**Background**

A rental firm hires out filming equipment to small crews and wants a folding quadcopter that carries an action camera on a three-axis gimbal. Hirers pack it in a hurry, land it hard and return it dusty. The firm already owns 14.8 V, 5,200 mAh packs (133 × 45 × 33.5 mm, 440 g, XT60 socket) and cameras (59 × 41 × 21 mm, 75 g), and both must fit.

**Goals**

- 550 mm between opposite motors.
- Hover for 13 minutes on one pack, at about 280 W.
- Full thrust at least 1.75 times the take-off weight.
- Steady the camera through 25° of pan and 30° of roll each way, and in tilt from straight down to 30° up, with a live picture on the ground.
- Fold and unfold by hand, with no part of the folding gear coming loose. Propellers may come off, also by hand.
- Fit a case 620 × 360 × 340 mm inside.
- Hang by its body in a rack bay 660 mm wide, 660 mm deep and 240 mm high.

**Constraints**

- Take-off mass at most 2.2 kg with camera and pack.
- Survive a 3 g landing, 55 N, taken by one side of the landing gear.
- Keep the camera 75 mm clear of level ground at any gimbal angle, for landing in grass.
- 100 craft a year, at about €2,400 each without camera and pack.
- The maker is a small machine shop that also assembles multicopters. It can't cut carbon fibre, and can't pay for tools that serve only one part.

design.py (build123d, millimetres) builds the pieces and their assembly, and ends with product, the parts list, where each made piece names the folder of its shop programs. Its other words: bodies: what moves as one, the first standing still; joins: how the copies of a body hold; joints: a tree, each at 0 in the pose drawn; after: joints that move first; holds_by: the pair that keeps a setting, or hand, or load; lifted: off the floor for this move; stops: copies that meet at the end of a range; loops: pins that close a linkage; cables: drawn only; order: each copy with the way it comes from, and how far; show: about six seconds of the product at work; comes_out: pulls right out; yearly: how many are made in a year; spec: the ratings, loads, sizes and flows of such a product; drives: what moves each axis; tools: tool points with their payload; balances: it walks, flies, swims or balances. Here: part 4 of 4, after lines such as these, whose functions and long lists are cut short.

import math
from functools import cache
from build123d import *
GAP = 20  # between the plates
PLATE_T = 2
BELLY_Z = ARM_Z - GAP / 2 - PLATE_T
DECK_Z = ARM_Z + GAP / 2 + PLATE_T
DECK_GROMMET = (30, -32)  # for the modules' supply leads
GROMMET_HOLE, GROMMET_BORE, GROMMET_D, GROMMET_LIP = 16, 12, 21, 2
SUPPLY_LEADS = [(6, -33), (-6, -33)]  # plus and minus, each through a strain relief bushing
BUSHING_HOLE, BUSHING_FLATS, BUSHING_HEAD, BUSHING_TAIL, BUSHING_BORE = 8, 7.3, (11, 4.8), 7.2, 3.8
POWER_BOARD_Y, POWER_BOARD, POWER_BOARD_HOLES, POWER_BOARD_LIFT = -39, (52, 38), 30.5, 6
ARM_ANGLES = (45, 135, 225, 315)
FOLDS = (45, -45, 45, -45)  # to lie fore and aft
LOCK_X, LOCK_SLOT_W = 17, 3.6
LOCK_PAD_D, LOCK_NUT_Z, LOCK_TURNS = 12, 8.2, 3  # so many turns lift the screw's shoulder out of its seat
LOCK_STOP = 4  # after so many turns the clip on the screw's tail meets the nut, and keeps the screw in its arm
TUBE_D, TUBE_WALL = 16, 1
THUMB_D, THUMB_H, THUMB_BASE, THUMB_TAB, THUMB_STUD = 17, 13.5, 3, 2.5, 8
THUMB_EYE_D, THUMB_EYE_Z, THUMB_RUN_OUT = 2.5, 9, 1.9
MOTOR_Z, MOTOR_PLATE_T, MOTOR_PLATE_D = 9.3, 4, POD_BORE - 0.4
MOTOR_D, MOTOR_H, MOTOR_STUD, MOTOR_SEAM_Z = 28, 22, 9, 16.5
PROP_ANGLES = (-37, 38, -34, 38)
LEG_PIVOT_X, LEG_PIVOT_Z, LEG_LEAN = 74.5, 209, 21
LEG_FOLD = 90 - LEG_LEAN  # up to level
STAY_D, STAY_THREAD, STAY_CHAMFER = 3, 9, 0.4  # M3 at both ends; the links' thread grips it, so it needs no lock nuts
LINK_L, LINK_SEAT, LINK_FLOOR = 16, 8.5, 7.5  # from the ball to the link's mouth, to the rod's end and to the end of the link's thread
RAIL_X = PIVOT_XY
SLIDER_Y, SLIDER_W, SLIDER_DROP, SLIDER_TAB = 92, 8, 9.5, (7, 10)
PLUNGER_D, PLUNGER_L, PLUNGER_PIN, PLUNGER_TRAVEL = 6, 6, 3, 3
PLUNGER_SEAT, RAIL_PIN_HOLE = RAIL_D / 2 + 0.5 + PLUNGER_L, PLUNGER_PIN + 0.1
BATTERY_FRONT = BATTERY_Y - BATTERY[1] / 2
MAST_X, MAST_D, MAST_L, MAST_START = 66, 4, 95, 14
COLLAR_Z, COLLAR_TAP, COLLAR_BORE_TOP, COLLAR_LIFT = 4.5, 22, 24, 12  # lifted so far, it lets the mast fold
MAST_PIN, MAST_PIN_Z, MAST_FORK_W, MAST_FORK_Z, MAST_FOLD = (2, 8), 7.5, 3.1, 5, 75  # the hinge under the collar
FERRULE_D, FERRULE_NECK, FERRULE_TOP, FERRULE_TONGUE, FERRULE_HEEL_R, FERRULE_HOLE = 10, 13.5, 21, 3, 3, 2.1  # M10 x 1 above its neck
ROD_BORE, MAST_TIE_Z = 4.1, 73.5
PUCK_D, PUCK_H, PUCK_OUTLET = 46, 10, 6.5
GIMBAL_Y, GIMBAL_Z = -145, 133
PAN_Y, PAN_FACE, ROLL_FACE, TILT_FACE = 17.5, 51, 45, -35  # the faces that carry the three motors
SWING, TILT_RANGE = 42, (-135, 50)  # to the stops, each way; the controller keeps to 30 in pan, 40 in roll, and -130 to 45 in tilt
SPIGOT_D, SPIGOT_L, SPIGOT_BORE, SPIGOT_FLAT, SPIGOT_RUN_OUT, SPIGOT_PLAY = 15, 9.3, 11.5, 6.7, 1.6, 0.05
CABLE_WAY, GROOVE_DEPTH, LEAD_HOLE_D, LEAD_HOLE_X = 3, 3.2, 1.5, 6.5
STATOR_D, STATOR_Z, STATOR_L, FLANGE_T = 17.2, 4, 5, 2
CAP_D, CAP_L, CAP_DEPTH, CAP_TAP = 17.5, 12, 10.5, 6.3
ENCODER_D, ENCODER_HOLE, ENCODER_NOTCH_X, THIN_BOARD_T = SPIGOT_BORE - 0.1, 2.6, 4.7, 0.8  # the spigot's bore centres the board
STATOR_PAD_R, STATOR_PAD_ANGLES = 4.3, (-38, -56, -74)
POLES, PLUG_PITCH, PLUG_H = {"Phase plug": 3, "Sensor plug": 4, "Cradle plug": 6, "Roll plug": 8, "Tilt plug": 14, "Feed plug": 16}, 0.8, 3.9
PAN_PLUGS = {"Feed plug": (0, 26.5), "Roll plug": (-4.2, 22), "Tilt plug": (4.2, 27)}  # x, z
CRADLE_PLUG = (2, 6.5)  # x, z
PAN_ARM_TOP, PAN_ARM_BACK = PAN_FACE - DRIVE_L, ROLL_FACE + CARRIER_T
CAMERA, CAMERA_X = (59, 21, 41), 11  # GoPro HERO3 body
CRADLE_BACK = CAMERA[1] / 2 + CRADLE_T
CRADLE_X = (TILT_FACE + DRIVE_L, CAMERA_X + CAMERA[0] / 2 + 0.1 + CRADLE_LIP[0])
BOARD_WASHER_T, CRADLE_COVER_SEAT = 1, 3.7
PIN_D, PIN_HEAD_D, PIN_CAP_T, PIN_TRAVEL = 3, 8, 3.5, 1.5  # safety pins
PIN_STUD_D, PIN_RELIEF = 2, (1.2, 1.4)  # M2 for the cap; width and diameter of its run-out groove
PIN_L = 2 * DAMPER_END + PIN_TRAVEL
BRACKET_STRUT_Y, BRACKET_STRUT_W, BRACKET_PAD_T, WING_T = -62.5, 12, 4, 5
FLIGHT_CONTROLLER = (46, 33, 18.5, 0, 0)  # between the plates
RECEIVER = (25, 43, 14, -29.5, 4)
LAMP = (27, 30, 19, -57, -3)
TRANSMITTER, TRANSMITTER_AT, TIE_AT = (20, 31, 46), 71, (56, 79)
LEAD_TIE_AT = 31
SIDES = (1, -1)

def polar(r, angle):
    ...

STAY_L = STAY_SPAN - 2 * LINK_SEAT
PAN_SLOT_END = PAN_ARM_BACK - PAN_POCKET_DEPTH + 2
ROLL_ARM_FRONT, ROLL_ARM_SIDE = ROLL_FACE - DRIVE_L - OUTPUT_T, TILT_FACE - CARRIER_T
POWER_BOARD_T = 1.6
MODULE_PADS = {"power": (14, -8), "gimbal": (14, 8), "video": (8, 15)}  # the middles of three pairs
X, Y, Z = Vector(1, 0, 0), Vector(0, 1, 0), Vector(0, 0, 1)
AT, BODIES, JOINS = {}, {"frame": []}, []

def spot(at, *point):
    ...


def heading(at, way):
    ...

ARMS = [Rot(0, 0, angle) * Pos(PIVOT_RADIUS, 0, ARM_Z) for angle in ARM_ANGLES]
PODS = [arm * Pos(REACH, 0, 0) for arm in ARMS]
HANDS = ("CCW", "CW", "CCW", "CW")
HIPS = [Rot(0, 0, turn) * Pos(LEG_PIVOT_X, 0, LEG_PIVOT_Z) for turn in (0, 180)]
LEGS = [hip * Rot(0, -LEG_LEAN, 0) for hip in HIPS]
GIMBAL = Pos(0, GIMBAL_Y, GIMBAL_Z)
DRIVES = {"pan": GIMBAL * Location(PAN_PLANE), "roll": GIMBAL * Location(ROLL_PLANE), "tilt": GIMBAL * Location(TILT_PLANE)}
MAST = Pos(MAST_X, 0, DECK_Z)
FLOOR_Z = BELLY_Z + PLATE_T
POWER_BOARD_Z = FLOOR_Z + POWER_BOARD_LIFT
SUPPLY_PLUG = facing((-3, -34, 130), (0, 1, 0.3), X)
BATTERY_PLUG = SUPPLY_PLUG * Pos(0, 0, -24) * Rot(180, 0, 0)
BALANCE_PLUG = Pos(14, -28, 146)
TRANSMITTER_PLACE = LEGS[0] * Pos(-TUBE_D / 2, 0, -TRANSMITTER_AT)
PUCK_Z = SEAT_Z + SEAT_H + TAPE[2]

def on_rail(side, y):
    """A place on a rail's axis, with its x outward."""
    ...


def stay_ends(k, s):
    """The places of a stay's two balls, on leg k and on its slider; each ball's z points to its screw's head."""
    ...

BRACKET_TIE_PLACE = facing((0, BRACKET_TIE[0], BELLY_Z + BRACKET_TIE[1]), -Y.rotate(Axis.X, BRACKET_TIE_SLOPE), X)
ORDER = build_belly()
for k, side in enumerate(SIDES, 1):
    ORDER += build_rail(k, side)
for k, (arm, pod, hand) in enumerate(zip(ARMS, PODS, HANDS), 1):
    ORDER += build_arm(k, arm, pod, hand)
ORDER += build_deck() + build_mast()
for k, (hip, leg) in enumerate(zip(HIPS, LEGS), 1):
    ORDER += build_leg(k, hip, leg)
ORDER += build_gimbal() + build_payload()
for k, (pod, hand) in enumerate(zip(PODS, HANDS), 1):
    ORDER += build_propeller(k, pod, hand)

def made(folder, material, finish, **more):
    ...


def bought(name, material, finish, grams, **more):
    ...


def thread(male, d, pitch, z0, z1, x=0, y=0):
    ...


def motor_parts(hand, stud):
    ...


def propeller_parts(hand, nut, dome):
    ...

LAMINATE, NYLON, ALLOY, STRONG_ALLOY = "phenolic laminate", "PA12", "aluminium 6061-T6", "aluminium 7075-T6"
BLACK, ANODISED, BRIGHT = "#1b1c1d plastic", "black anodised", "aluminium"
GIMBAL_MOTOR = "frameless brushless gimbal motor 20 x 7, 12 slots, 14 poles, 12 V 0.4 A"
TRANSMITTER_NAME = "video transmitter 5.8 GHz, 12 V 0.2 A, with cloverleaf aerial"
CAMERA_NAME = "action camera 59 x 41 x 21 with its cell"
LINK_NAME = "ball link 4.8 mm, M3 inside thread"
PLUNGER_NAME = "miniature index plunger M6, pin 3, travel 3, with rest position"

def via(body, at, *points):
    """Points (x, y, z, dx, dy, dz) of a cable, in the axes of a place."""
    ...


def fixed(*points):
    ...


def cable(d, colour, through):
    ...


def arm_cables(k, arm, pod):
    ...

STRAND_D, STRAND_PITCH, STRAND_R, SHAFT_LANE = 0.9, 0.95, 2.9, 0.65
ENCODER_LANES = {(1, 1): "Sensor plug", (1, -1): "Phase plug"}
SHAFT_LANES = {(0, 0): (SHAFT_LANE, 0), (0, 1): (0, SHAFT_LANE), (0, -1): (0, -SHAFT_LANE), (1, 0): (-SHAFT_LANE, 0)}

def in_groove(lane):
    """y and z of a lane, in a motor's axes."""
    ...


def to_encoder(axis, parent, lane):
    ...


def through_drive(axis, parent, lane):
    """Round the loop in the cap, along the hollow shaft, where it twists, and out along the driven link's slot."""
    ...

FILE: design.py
def gimbal_cables():
    plug_top = PAN_ARM_BACK + BOARD_WASHER_T - PLUG_H

    def from_unit(lane):
        """Clear of the plates' edges, under the tie, and in a slack loop past the dampers."""
        (y, z), k = in_groove(lane), 3 * lane[0] + lane[1] - 1.5
        return (fixed((26.5 + k, -16, DECK_Z + 5, 0, -1, 0), (23.5 + k, -65, DECK_Z + 6, 0, -1, 0), (20 + k, -75, DECK_Z - 4, -0.3, 0, -1), (13 + k, -75, BELLY_Z + 1, -0.5, 0, -1))
                + via("frame", BRACKET_TIE_PLACE, (BRACKET_STRUT_W / 2 + 0.5 + STRAND_PITCH * lane[0], y, 0, 0, 0, 1))
                + via("frame", DRIVES["pan"], (33, y - 4, z - 10, -0.7, 0.1, 1), (22, y, z - 1, -1, 0.1, 0.3)))

    def to_feed_plug(n, lane):
        (x, y), z = SHAFT_LANES[lane], PAN_PLUGS["Feed plug"][1]
        return via("pan", GIMBAL, (y, PAN_SLOT_END - 2, PAN_ARM_TOP - 2.4 + 0.6 * x, 0, 1, 0), (0, plug_top, z + 5.5 - 1.8 * n, 0, 1, -0.5))

    def from_board(piece, along, lane):
        """From a plug in the pan arm's pocket into the groove."""
        (x, z), (row, depth) = PAN_PLUGS[piece], in_groove(lane)
        return via("pan", GIMBAL, (x, plug_top, z + along, -0.1 * x, -0.5, -1), (0.1 * x - row, plug_top - 1, 20, -0.05 * x, 0.1, -1), (-row, ROLL_FACE - depth, 14.5, 0, 0, -1))

    def round_corner(lane):
        """At the roll arm's corner, into a lane of the tilt motor."""
        row, depth = in_groove(lane)
        y = ROLL_ARM_FRONT + 1.1 - lane[0]
        return via("roll", GIMBAL, (TILT_FACE + depth + STRAND_R, y, row, -1, 0, 0), (TILT_FACE + depth, y - STRAND_R, row, 0, -1, 0))

    def to_camera(s):
        (x, z), top = CRADLE_PLUG, CRADLE_BACK + BOARD_WASHER_T + THIN_BOARD_T + PLUG_H
        return via("tilt", GIMBAL, (CRADLE_X[0] + 2.4, CRADLE_BACK + 1, s * SHAFT_LANE, 0, 1, 0), (-14.5, top + 0.4, 2.5 + s * SHAFT_LANE, 1, 0.1, 0.6),
                   (-5, top + 0.9, z + s * 0.5, 1, 0, 0), (x + s, top, z, 1, -0.4, 0))

    runs = [from_unit(lane) + to_encoder("pan", "frame", lane) for lane in ENCODER_LANES]
    runs += [from_unit(lane) + through_drive("pan", "frame", lane) + to_feed_plug(n, lane) for n, lane in enumerate(SHAFT_LANES)]
    runs += [from_board("Roll plug", 2.5 - 0.7 * lane[1], lane) + to_encoder("roll", "pan", lane) for lane in ENCODER_LANES]
    runs += [from_board("Tilt plug", 2 * n - 1, lane) + through_drive("roll", "pan", lane) + round_corner(end) + to_encoder("tilt", "roll", end)
             for n, (lane, end) in enumerate(zip(((0, 0), (1, 0)), ENCODER_LANES))]
    runs += [from_board("Tilt plug", 4 + s, (0, s)) + through_drive("roll", "pan", (0, s)) + round_corner((0, -s)) + through_drive("tilt", "roll", (0, -s)) + to_camera(-s) for s in SIDES]
    pad = polar(STATOR_PAD_R, STATOR_PAD_ANGLES[1])
    leads = [via(parent, DRIVES[axis], (LEAD_HOLE_X, 0, STATOR_Z - 1, 0, 0, -1), (LEAD_HOLE_X, 0, 0, 0, 0, -1), (4, -2.7, -4.5, -0.4, -0.4, -1), (*pad, THIN_BOARD_T - SPIGOT_L, 0, 0, -1))
             for axis, parent in (("pan", "frame"), ("roll", "pan"), ("tilt", "roll"))]
    return [cable(STRAND_D, "black", run) for run in runs] + [cable(0.7, "#b4561e", lead) for lead in leads]


def body_cables():
    board, front, cables = POWER_BOARD_Z + POWER_BOARD_T, BATTERY_FRONT, []
    pad = lambda name, dx=0: (MODULE_PADS[name][0] + dx, POWER_BOARD_Y + MODULE_PADS[name][1], board, 0.6, 0, 1)
    for colour, s, (x, y) in zip(("#a3161b", "black"), SIDES, SUPPLY_LEADS):
        cables.append(cable(3.6, colour, fixed((x, y, POWER_BOARD_Z, 0, 0, -1), (x, y, BELLY_Z - BUSHING_HEAD[1], 0, 0, -1), (3.6 * s, -21, 150, 0, 0.05, -1))
                            + via("frame", SUPPLY_PLUG, (3.6 * s, 0, 0, 0, 0, -1))))
        cables.append(cable(3.6, colour, fixed((-12 + 3 * s, front, 169 - 2 * s, 0, -1, 0.3), (-11 + 2.5 * s, -26, 172 - s, 0, -1, -0.1), (-7 + 3 * s, -56, 156, 0.2, -1, -1),
                                               (-3 + 3.6 * s, -72, 132, 0, 0, -1))
                            + via("frame", BATTERY_PLUG, (3.6 * s, 0, 0, 0, 0, -1))))
        up = lambda dy: [(DECK_GROMMET[0] + s, DECK_GROMMET[1] + dy, z, 0, 0, 1) for z in (DECK_Z - PLATE_T - GROMMET_LIP, DECK_Z + GROMMET_LIP)]
        cables.append(cable(1.4, colour, fixed(pad("power", 1.3 * s), *up(-2.5), (19, -42 + s, DECK_Z + 7.5 + s, -1, 0, 0))))
        cables.append(cable(1.4, colour, fixed(pad("gimbal", 1.3 * s), *up(2.5), (32 + s, -16, DECK_Z + 6, 0, 1, 0))))
    down = lambda x, top: [(x, 23, top, 0, 0, -1), (x, FLIGHT_CONTROLLER[1] / 2 - 2, FLOOR_Z + 12.5, 0, -1, 0)]

    def to_transmitter(s):
        """Over the rail and across the leg's hinge on its axis, where folding takes up no length; then under the tie."""
        return (fixed((41, s * 14, BELLY_Z + 1, 1, s * 0.3, -0.8), (RAIL_X, s * 17, BELLY_Z - 4.5, 1, s * 0.25, -0.1), (LEG_PIVOT_X - 6, s * 20, LEG_PIVOT_Z + 2, 1, 0, -0.3))
                + via("leg 1", LEGS[0], (-1, s * 19, -7, -0.2, -s * 0.3, -1), (-10.5, s * 5.5, -22, -0.2, -s * 0.8, -1), (-TUBE_D / 2 - 1.05, s * 1.1, -LEAD_TIE_AT, 0, 0, -1),
                      (-11.8, s * 2, -38.5, -0.7, s * 0.2, -1))
                + via("leg 1", TRANSMITTER_PLACE, (-8, s * 4, TRANSMITTER[2] / 2, 0, 0, -1)))

    return cables + [
        cable(2, "black", fixed((12, front, 176, 0, -1, 0), (13, -24, 163, 0, -0.4, -1)) + via("frame", BALANCE_PLUG, (0, 0, 0, 0, 0, -1))),
        cable(3.4, "black", via("mast", MAST, (0, 1 - PUCK_D / 2 - PUCK_OUTLET, PUCK_Z + 4.5, 0, -1, 0), (0, -39, PUCK_Z - 7, 0, 0, -1), (0, -19, PUCK_Z - 23, 0, 1, -0.7),
                                (0, -MAST_D, MAST_TIE_Z, 0, 0, -1), (-6, -7, 46, -0.3, -0.1, -1))
              + via("frame", MAST, (-22, -16, 17, -1, -0.6, -0.7), (-49.5, -28, 7, -1, 0, 0))),
        cable(2, "black", fixed((-4, -24, DECK_Z + 7.5, 0, 1, 0.1), (-4, 0, DECK_Z + 9, 0, 1, 0), (-4, 16, DECK_Z + 7, 0, 1, -0.5), *down(-4, DECK_Z - 3))),
        cable(2, "#6f7374", fixed((6.2, -12.5, DECK_Z + 3, 1, 0, 0), (14, -8, DECK_Z + 8, 0.1, 1, 0.8), (9, 14, DECK_Z + 8, -0.2, 1, -0.2), (8, 30, DECK_Z + 6, 0, 1, 0))),
        cable(2, "#6f7374", fixed((-10, -17, DECK_Z + 3, 0, -1, 0), (-10, -24, DECK_Z + 5, 0, -1, 0.1))),
        cable(1.5, "#c8641e", fixed((-24, 21, DECK_Z + 8, 0, 0, 1), (-17, 22, DECK_Z + 18, 1, 0, 0), (-9, 23, DECK_Z + 9, 0, 0, -1), *down(-9, DECK_Z - 3))),
        *[cable(1.2, "black", fixed((LAMP[3], LAMP[4] + LAMP[1] / 2, DECK_Z + 8 + d, 0, 1, 0), (-42, 31, DECK_Z + 9 + d, 1, 0.3, 0), (-20, 27, DECK_Z + 13 + d, 1, -0.3, 0.2),
                                    (-7, 24, DECK_Z + 14 + d, 1, -0.1, -0.3), (2 + d, 23, DECK_Z + 4, 0, 0, -1), *down(2 + d, DECK_Z - 3))) for d in (0, 1.3)],
        cable(1.5, "#c8641e", fixed((30, 22, DECK_Z + 6, 0, 1, 0), (35, 33, DECK_Z + 6, 0, 1, 0), (26, 42, DECK_Z + 6, -1, 0, 0))),
        # the gimbal unit's bus lead, by way of its coupler
        cable(1.5, "#6f7374", fixed((40, 22, DECK_Z + 6, 0, 1, 0), (37, 31, DECK_Z + 12, -0.6, 0, 1), (22, 23, DECK_Z + 15, -1, -0.9, -0.1), (13, 3, DECK_Z + 3, 0, -1, 0))),
        cable(1.5, "#6f7374", fixed((-5.2, -1.5, DECK_Z + 3, -1, 0, 0), (-11, 4.5, DECK_Z + 3, 0, 1, 0), (-11, 16, DECK_Z + 3, 0, 1, 0), *down(-11, DECK_Z - 3))),
        # the receiver's two aerial wires, at right angles to each other
        cable(0.8, "black", fixed((-24, RECEIVER[4] - RECEIVER[1] / 2, DECK_Z + 7, 0, -1, 0), (-23, -44, DECK_Z + 2, 0.1, -1, -0.2), (-12, -58, DECK_Z + 0.6, 1, -0.7, 0),
                                  (4, -66, DECK_Z + 0.4, 1, -0.4, 0))),
        cable(0.8, "black", fixed((-36, RECEIVER[4] - RECEIVER[1] / 2, DECK_Z + 5, 0, -1, 0), (-42, -22.5, DECK_Z + 4, -1, 0, -0.1), (-73, -22, DECK_Z + 3, -1, 0, -0.2),
                                  (-83, -22, DECK_Z - 9, -0.35, 0, -1), (-88, -22, BELLY_Z, -0.3, 0, -1))),
        cable(1.5, "#c8a03c", fixed((14, 30, DECK_Z + 6, 0, -1, 0), (11, 23.5, DECK_Z - 2, 0, 0, -1), (22, 22, FLOOR_Z + 6, 1, 0, -0.2), (33, 15, FLOOR_Z + 4, 1, -0.4, -0.4)) + to_transmitter(1)),
        cable(2, "black", fixed(pad("video"), (20, -20, FLOOR_Z + 12, 1, 0.2, -0.1), (33, -15, FLOOR_Z + 4.5, 1, 0.3, -0.6)) + to_transmitter(-1)),
    ]


CABLES = body_cables() + gimbal_cables() + [run for k, (arm, pod) in enumerate(zip(ARMS, PODS), 1) for run in arm_cables(k, arm, pod)]

product = {
    "name": "Folding camera quadcopter",
    "yearly": 100,
    "pieces": {
        "Top plate": made("top_plate", STRONG_ALLOY, ANODISED),
        "Bottom plate": made("bottom_plate", STRONG_ALLOY, ANODISED),
        "Battery tray": made("battery_tray", LAMINATE, "#242526 plastic"),
        "Arm tube": made("arm_tube", ALLOY, ANODISED),
        "Strut": made("strut", ALLOY, ANODISED),
        "Skid": made("skid", STRONG_ALLOY, ANODISED),
        "Rail": made("rail", STRONG_ALLOY, ANODISED),
        "Tee": made("tee", ALLOY, ANODISED),
        "Stay rod": made("stay_rod", ALLOY, ANODISED, threads=[thread(True, STAY_D, 0.5, z, z + STAY_THREAD) for z in (0, STAY_L - STAY_THREAD)]),
        "Mast rod": made("mast_rod", STRONG_ALLOY, ANODISED),
        "Lock screw": made("thumb_screw", STRONG_ALLOY, "#b3141c anodised", threads=[thread(True, 3, 0.5, -THUMB_STUD, -THUMB_RUN_OUT)]),
        "Deck screw": made("thumb_screw", STRONG_ALLOY, ANODISED, threads=[thread(True, 3, 0.5, -THUMB_STUD, -THUMB_RUN_OUT)]),
        **{piece: made(piece.lower().replace(" ", "_"), NYLON, BLACK) for piece in (
            "Arm root", "Pod", "Pod cover", "Leg bracket", "Leg socket", "Stay collar", "Hanger", "Slider", "Tray clip",
            "Battery stop", "Gimbal bracket", "Cradle cover", "Pan arm cover")},
        **{piece: made(piece.lower().replace(" ", "_"), ALLOY, ANODISED) for piece in (
            "Motor plate", "Upper damper plate", "Pan arm", "Roll arm", "Cradle", "Camera bar", "Pan collar")},
        "Drive bell": made("drive_bell", STRONG_ALLOY, ANODISED),
        "Tape pad": made("tape_pad", "foam", "dark grey foam"),
        "Controller pad": made("controller_pad", "foam", "dark grey foam"),
        "Mast foot": made("mast_foot", ALLOY, BRIGHT),
        "Mast collar": made("mast_collar", ALLOY, BRIGHT, threads=[thread(False, FERRULE_D, 1, COLLAR_Z, COLLAR_TAP)]),
        "Mast ferrule": made("mast_ferrule", ALLOY, BRIGHT, threads=[thread(True, FERRULE_D, 1, FERRULE_NECK, FERRULE_TOP)]),
        "Mast seat": made("mast_seat", ALLOY, BRIGHT),
        "Lower damper plate": made("lower_damper_plate", "aluminium 5052-H32", ANODISED),
        "Safety pin": made("safety_pin", STRONG_ALLOY, BRIGHT, threads=[thread(True, PIN_STUD_D, 0.4, PIN_L + PIN_RELIEF[0], PIN_L + PIN_CAP_T)]),
        "Pin cap": made("pin_cap", STRONG_ALLOY, BRIGHT, threads=[thread(False, PIN_STUD_D, 0.4, 0, PIN_CAP_T)]),
        "Drive base": made("drive_base", ALLOY, BRIGHT, threads=[thread(True, SPIGOT_D, 1, -SPIGOT_L, -SPIGOT_RUN_OUT)]),
        "Drive cap": made("drive_cap", ALLOY, BRIGHT, threads=[thread(False, SPIGOT_D, 1, -CAP_TAP, 0)]),
        "Drive shaft": made("drive_shaft", "stainless steel 420", "stainless steel"),
        "Power board": made("power_board", "FR4", BLACK),
        "Pan arm board": made("pan_arm_board", "FR4", "green plastic"),
        "Camera board": made("camera_board", "FR4", "green plastic"),
        "Encoder board": made("encoder_board", "FR4", "green plastic"),
        **motor_parts("CCW", "right-hand"),
        **motor_parts("CW", "left-hand"),
        **propeller_parts("CCW", "right-hand", BRIGHT),
        **propeller_parts("CW", "left-hand", ANODISED),
        "Foot": bought("rubber end cap for a 7 mm skid, 17 x 22", "rubber EPDM", "black rubber", 5),
        "Damper": bought("gimbal damping ball 14 x 9, necks 6.5 x 1.5, 100 g", "silicone", "#ecebdf rubber", 0.9),
        "Speed controller": bought("brushless speed controller 20 A, 4 cells", "circuit board", "#1d2b22 plastic", 7),
        "Drive stator": bought(GIMBAL_MOTOR, "copper on silicon steel", "copper", 5.5),
        "Drive rotor": bought(GIMBAL_MOTOR, "steel and neodymium", "nickel", 3.2),
        "Drive bearing outer": bought("ball bearing MR74ZZ 4 x 7 x 2.5", "bearing steel", "steel", 0.2),
        "Drive bearing inner": bought("ball bearing MR74ZZ 4 x 7 x 2.5", "bearing steel", "steel", 0.1),
        "Drive shim": bought("shim ring 4 x 5.2 x 0.5", "brass", "brass", 0.04),
        "Drive spacer": bought("bearing spacer sleeve 4 x 5 x 5, steel", "steel", "steel", 0.27),
        "Wave washer": bought("wave spring washer for bearing MR74, 6.9 x 5.8 x 0.08, free height 0.9, 6 N at 0.5", "spring steel", "steel", 0.01),
        **{piece: bought(f"JST SUR socket with plug, {poles} poles, 0.5 A", "nylon", "white plastic", 0.01 * poles) for piece, poles in POLES.items()},
        "Camera plug": bought("30-pole board plug for the HERO3's rear port, 0.5 pitch", "nylon", BLACK, 0.8),
        "Sensor magnet": bought("ring magnet 8 x 4 x 3, magnetised across, neodymium", "neodymium", "nickel", 0.85),
        "Flight controller": bought("flight controller with gyros, accelerometers and barometer, 5 V 0.3 A", "ABS", BLACK, 27),
        "Power module": bought("power module 7.4 to 26 V in, 5 V 3 A out", "ABS", BLACK, 28),
        "Receiver": bought("radio receiver 2.4 GHz, 5 V", "ABS", BLACK, 9.5),
        "Gimbal unit": bought("gimbal control unit with three motor drivers, 14.8 V 1.2 A", "aluminium", BLACK, 22),
        "Overlay unit": bought("video overlay module 5 V", "ABS", "#3a3c3d plastic", 14),
        "Lamp": bought("status lamp module 5 V with USB port", "ABS", "#e0b626 plastic", 12),
        "Lamp window": bought("status lamp module 5 V with USB port", "PC", "#a8a48c plastic", 1),
        "Bus plug": bought("CAN bus coupler, 4 poles", "PVC", "#6f7374 plastic", 3),
        "Puck base": bought("satellite receiver and compass puck 46 x 10, 5 V", "ABS", BLACK, 18),
        "Puck top": bought("satellite receiver and compass puck 46 x 10, 5 V", "ABS", "#eeeee6 plastic", 9),
        "Battery": bought("lithium polymer pack 14.8 V 5200 mAh 35 C, 133 x 45 x 33.5, with balance lead", "lithium polymer cells", "#202322 plastic", 440),
        "Battery strap": bought("hook-and-loop strap 20 x 250", "fabric", "black fabric", 5, flexible=True),
        "Battery tape": bought("self-adhesive hook-and-loop tape 38 x 125, low profile, both halves", "fabric", "black fabric", 4),
        "Battery plug": bought("XT60 socket, 60 A", "nylon", "#e3c22e plastic", 3.5),
        "Supply plug": bought("XT60 plug, 60 A", "nylon", "#e3c22e plastic", 3.5),
        "Balance plug": bought("JST XH plug, 5 poles", "nylon", "white plastic", 0.6),
        "Transmitter": bought(TRANSMITTER_NAME, "aluminium", ANODISED, 38),
        "Aerial": bought(TRANSMITTER_NAME, "brass", "nickel", 7),
        "Aerial dome": bought(TRANSMITTER_NAME, "PC", "clear", 2),
        "Camera body": bought(CAMERA_NAME, "PC", "#26282a plastic", 70),
        "Camera front": bought(CAMERA_NAME, "aluminium", "#c4c6c2 paint", 4),
        "Camera display": bought(CAMERA_NAME, "glass", "#7f8a66 plastic", 1),
        "Orange sleeve": bought("heat-shrink sleeve 19/9.5, 58 long", "polyolefin", "#ff6412 plastic", 1, flexible=True),
        "Leg tie": bought("cable tie 2.5 x 160, nylon, 80 N", "pa66", BLACK, 0.4, flexible=True),
        "Mast tie": bought("cable tie 2.5 x 100, nylon, 80 N", "pa66", BLACK, 0.2, flexible=True),
        "Lead tie": bought("cable tie 2.5 x 100, nylon, 80 N", "pa66", BLACK, 0.2, flexible=True),
        "Bracket tie": bought("cable tie 2.5 x 100, nylon, 80 N", "pa66", BLACK, 0.2, flexible=True),
        "Shaft sleeve": bought("polyimide cable sleeve, bore 2.5, wall 0.13", "polyimide", "#b8791e plastic", 0.04),
        "Hinge sleeve": bought("heat-shrink cable sleeve 6.4/3.2, 14 long", "polyolefin", BLACK, 0.07, flexible=True),
        "Grommet": bought("rubber grommet for a 16 mm hole, 16 x 12, 2 mm panel", "rubber", "black rubber", 1.3),
        "Lead bushing": bought("strain relief bushing, hole 8 x 7.3 in a 2 mm panel, round cord 3.6 to 3.8, 60 N", "pa6", BLACK, 0.54),
        "Motor lead sleeve": bought("PVC cable sleeve, bore 5, wall 0.5", "PVC", BLACK, 0.04),
        "Stator lead sleeve": bought("PVC cable sleeve, bore 1, wall 0.25", "PVC", BLACK, 0.01),
        "Link eye": bought(LINK_NAME, "glass-filled nylon", BLACK, 0.3,
                           threads=[{"male": False, "d": STAY_D, "pitch": 0.5, "from": [LINK_L, 0, 0], "to": [LINK_FLOOR, 0, 0]}]),
        "Link ball": bought(LINK_NAME, "steel", "blackened steel", 0.4),
        "Link washer": bought("large washer M2, 2.2 x 6 x 0.5", "steel", "blackened steel", 0.1),
        "Plunger body": bought(PLUNGER_NAME, "steel", "blackened steel", 1.6, threads=[thread(True, PLUNGER_D, 1, -PLUNGER_L, 0)]),
        "Plunger pin": bought(PLUNGER_NAME, "hardened steel with a nylon knob", BLACK, 1.2),
        "Limiter": bought("headed compression limiter M3, knurled, 5 x 4, head 7 x 1", "brass", "brass", 0.6),
        "Lock clip": bought("retaining washer DIN 6799, size 1.5", "spring steel", "blackened steel", 0.03),
        "Mast pin": {"bought": "ISO2338 2x8"},
        "Spacer": bought("aluminium round spacer M3 x 20, threaded, outside 6", "aluminium", ANODISED, 1.2, threads=[thread(False, 3, 0.5, 0, GAP)]),
        "Pivot sleeve": bought("aluminium round spacer M3 x 20, threaded, outside 6", "aluminium", ANODISED, 1.2, threads=[thread(False, 3, 0.5, 0, GAP)]),
        "Pivot washer": bought("shim ring 6 x 12 x 0.5, steel, DIN 988", "steel", "steel", 0.33),
        "Board spacer": bought("round spacer M3 x 6, bore 3.2, outside 6, nylon", "nylon", BLACK, 0.14),
        "Board washer": bought("plastic washer M2, 2.2 x 5 x 1, nylon", "nylon", "white plastic", 0.02),
        **{f"Screw M3x{n}": {"bought": f"ISO7380 M3x{n}", "finish": "blackened steel"} for n in (6, 12, 16, 25)},
        **{f"Screw M2.5x{n}": {"bought": f"ISO7380 M2.5x{n}", "finish": "blackened steel"} for n in (12, 14, 25)},
        "Screw M2.5x8": {"bought": "ISO4762 M2.5x8", "finish": "zinc steel"},
        **{f"Screw M2x{n}": {"bought": f"ISO4762 M2x{n}", "finish": "blackened steel"} for n in (6, 10, 14, 16)},
        **{f"Pan screw M2x{n}": {"bought": f"ISO7045 M2x{n}", "finish": "blackened steel"} for n in (5, 6, 8)},
        "Sunk screw M2x6": {"bought": "ISO10642 M2x6", "finish": "blackened steel"},
        "Tapping screw": {"bought": "TAPPING 2.2x6.5", "finish": "blackened steel"},
        **{f"Lock nut M{d}": {"bought": f"ISO10511 M{d}", "finish": "blackened steel"} for d in (2, 2.5, 3)},
        "Insert M6": {"bought": "INSERT M6x6"},
        "Insert M3": {"bought": "INSERT M3x4"},
        "Insert M2": {"bought": "INSERT M2x4"},
    },
    "bodies": BODIES,
    "joins": JOINS,
    "joints": [
        *[joint for k, (arm, pod, fold) in enumerate(zip(ARMS, PODS, FOLDS), 1) for joint in (
            {"name": f"fold {k}", "type": "hinge", "on": "frame", "moves": f"arm {k}", "at": spot(arm, 0, 0, 0), "axis": [0, 0, math.copysign(1, fold)],
             "range": [0, abs(fold)], "after": {f"lock {k}": 360 * LOCK_TURNS}, "holds_by": [f"Lock screw-{k}", "Top plate-1"]},
            {"name": f"lock {k}", "type": "screw", "on": f"arm {k}", "moves": f"lock {k}", "at": spot(arm, LOCK_X, 0, GAP / 2), "axis": [0, 0, 1],
             "pitch": 0.5, "range": [0, 360 * LOCK_STOP], "holds_by": [f"Lock screw-{k}", f"Lock nut M3-{k + 5}"]},  # five such nuts go in before the arms'
            {"name": f"rotor {k}", "type": "hinge", "on": f"arm {k}", "moves": f"rotor {k}", "at": spot(pod, 0, 0, MOTOR_Z + MOTOR_H / 2),
             "axis": [0, 0, 1 if HANDS[k - 1] == "CCW" else -1]})],

        # a leg is held, down and folded, through its two stays by both sliders' plungers, whose pins stand in the rail; one pin is named
        *[{"name": f"leg {k}", "type": "hinge", "on": "frame", "moves": f"leg {k}", "at": spot(hip, 0, 0, 0), "axis": heading(hip, -Y), "range": [0, LEG_FOLD],
           "after": {f"slider lock {n}": PLUNGER_TRAVEL for n in (2 * k - 1, 2 * k)}, "lifted": True,
           "holds_by": [f"Plunger pin-{2 * k}", f"Rail-{k}"]} for k, hip in enumerate(HIPS, 1)],
        *[joint for k, side in enumerate(SIDES, 1) for n, s in enumerate(SIDES, 2 * k - 1) for ball, slider in [(stay_ends(k, s)[0], on_rail(side, s * side * SLIDER_Y))] for joint in (
            {"name": f"stay {n}", "type": "ball", "on": f"leg {k}", "moves": f"stay {n}", "at": spot(ball, 0, 0, 0), "axis": heading(ball, Z)},
            {"name": f"slider {n}", "type": "slide", "on": "frame", "moves": f"slider {n}", "at": spot(slider, 0, 0, 0), "axis": [0, -s * side, 0],
             "holds_by": [f"Plunger pin-{n}", f"Rail-{k}"]},
            {"name": f"slider lock {n}", "type": "slide", "on": f"slider {n}", "moves": f"slider lock {n}", "at": spot(slider, PLUNGER_SEAT, 0, 0), "axis": [side, 0, 0],
             "range": [0, PLUNGER_TRAVEL], "holds_by": [f"Plunger pin-{n}", f"Plunger body-{n}"]})],
        {"name": "mast", "type": "hinge", "on": "frame", "moves": "mast", "at": spot(MAST, 0, 0, MAST_PIN_Z), "axis": [1, 0, 0], "range": [0, MAST_FOLD],
         "after": {"mast collar": 360 * COLLAR_LIFT}, "holds_by": ["Mast collar-1", "Mast foot-1"]},
        {"name": "mast collar", "type": "screw", "on": "mast", "moves": "mast collar", "at": spot(MAST, 0, 0, FERRULE_NECK + 3), "axis": [0, 0, 1], "pitch": 1,
         "range": [0, 360 * (FERRULE_TOP - COLLAR_Z)], "comes_out": True},
        {"name": "pan", "type": "hinge", "on": "frame", "moves": "pan", "at": spot(DRIVES["pan"], 0, 0, 5), "axis": [0, 0, 1], "range": [-SWING, SWING]},
        {"name": "roll", "type": "hinge", "on": "pan", "moves": "roll", "at": spot(DRIVES["roll"], 0, 0, 5), "axis": [0, 1, 0], "range": [-SWING, SWING]},
        {"name": "tilt", "type": "hinge", "on": "roll", "moves": "tilt", "at": spot(DRIVES["tilt"], 0, 0, 5), "axis": [-1, 0, 0], "range": list(TILT_RANGE)},
    ],
    "loops": [{"type": "ball", "between": [f"stay {n}", f"slider {n}"], "at": spot(stay_ends(k, s)[1], 0, 0, 0), "axis": [0, 0, 1]}
              for k in (1, 2) for n, s in enumerate(SIDES, 2 * k - 1)],
    "stops": [
        *[{"joint": f"fold {k}", "at": end, "between": [f"Lock screw-{k}", "Top plate-1"]} for k in range(1, 5) for end in (0, 45)],
        *[{"joint": f"leg {k}", "at": end, "between": [f"Leg socket-{k}", f"Leg bracket-{k}"]} for k in (1, 2) for end in (0, LEG_FOLD)],
        *[{"joint": "mast", "at": end, "between": ["Mast ferrule-1", "Mast foot-1"]} for end in (0, MAST_FOLD)],
        *[{"joint": axis, "at": end, "between": [f"Drive bell-{k}", f"Drive base-{k}"]}
          for k, (axis, ends) in enumerate((("tilt", TILT_RANGE), ("roll", (-SWING, SWING)), ("pan", (-SWING, SWING))), 1) for end in ends],
    ],
    "drives": [
        # a rotor lifts 4.7 N in a hover (7,700 rpm, 0.07 N m) and 9.6 N at most (11,000 rpm, 0.14 N m): twice the weight in all
        *[{"joint": f"rotor {k}", "by": [f"Motor stator {hand}-{(k + 1) // 2}", f"Motor bell {hand}-{(k + 1) // 2}"], "rated": 0.1, "peak": 0.15, "speed": 66000}
          for k, hand in enumerate(HANDS, 1)],
        *[{"joint": axis, "by": [f"Drive stator-{k}", f"Drive rotor-{k}"], "rated": 0.02, "peak": 0.04, "speed": 130} for k, axis in enumerate(("tilt", "roll", "pan"), 1)],
    ],
    "tools": [{"on": "Cradle-1", "at": [CAMERA_X, GIMBAL_Y, GIMBAL_Z], "payload_kg": 0.075}],
    "balances": True,
    "cables": CABLES,
    "order": ORDER,
    "show": [
        *[{"move": {**{f"rotor {k}": 950 * n for k in range(1, 5)}, "pan": pan, "roll": roll, "tilt": tilt}, "seconds": 1.1, "steady": True}
          for n, (pan, roll, tilt) in enumerate([(0, 0, -90), (28, 0, -35), (-28, -25, 0), (0, 25, 25)], 1)],
        {"move": {**{f"rotor {k}": 4320 + (ARM_ANGLES[k - 1] - PROP_ANGLES[k - 1]) * (1 if hand == "CCW" else -1) % 180 for k, hand in enumerate(HANDS, 1)},
                  **{f"lock {k}": 360 * LOCK_TURNS for k in range(1, 5)}, "mast collar": 360 * COLLAR_LIFT, "roll": 0, "tilt": 0}, "seconds": 1},
        {"move": {**{f"fold {k}": abs(fold) for k, fold in enumerate(FOLDS, 1)}, "mast": MAST_FOLD}, "seconds": 1.2},
    ],
    "spec": {"grams": 1900, "volts": 14.8, "watts": 280, "run_hours": 0.22,
             "loads": [{"on": "Motor plate-1", "newtons": 9.6, "way": [0, 0, 1]},  # full thrust
                       {"on": "Top plate-1", "newtons": 55, "way": [0, 0, -1]}]},  # a landing at 3 g
}
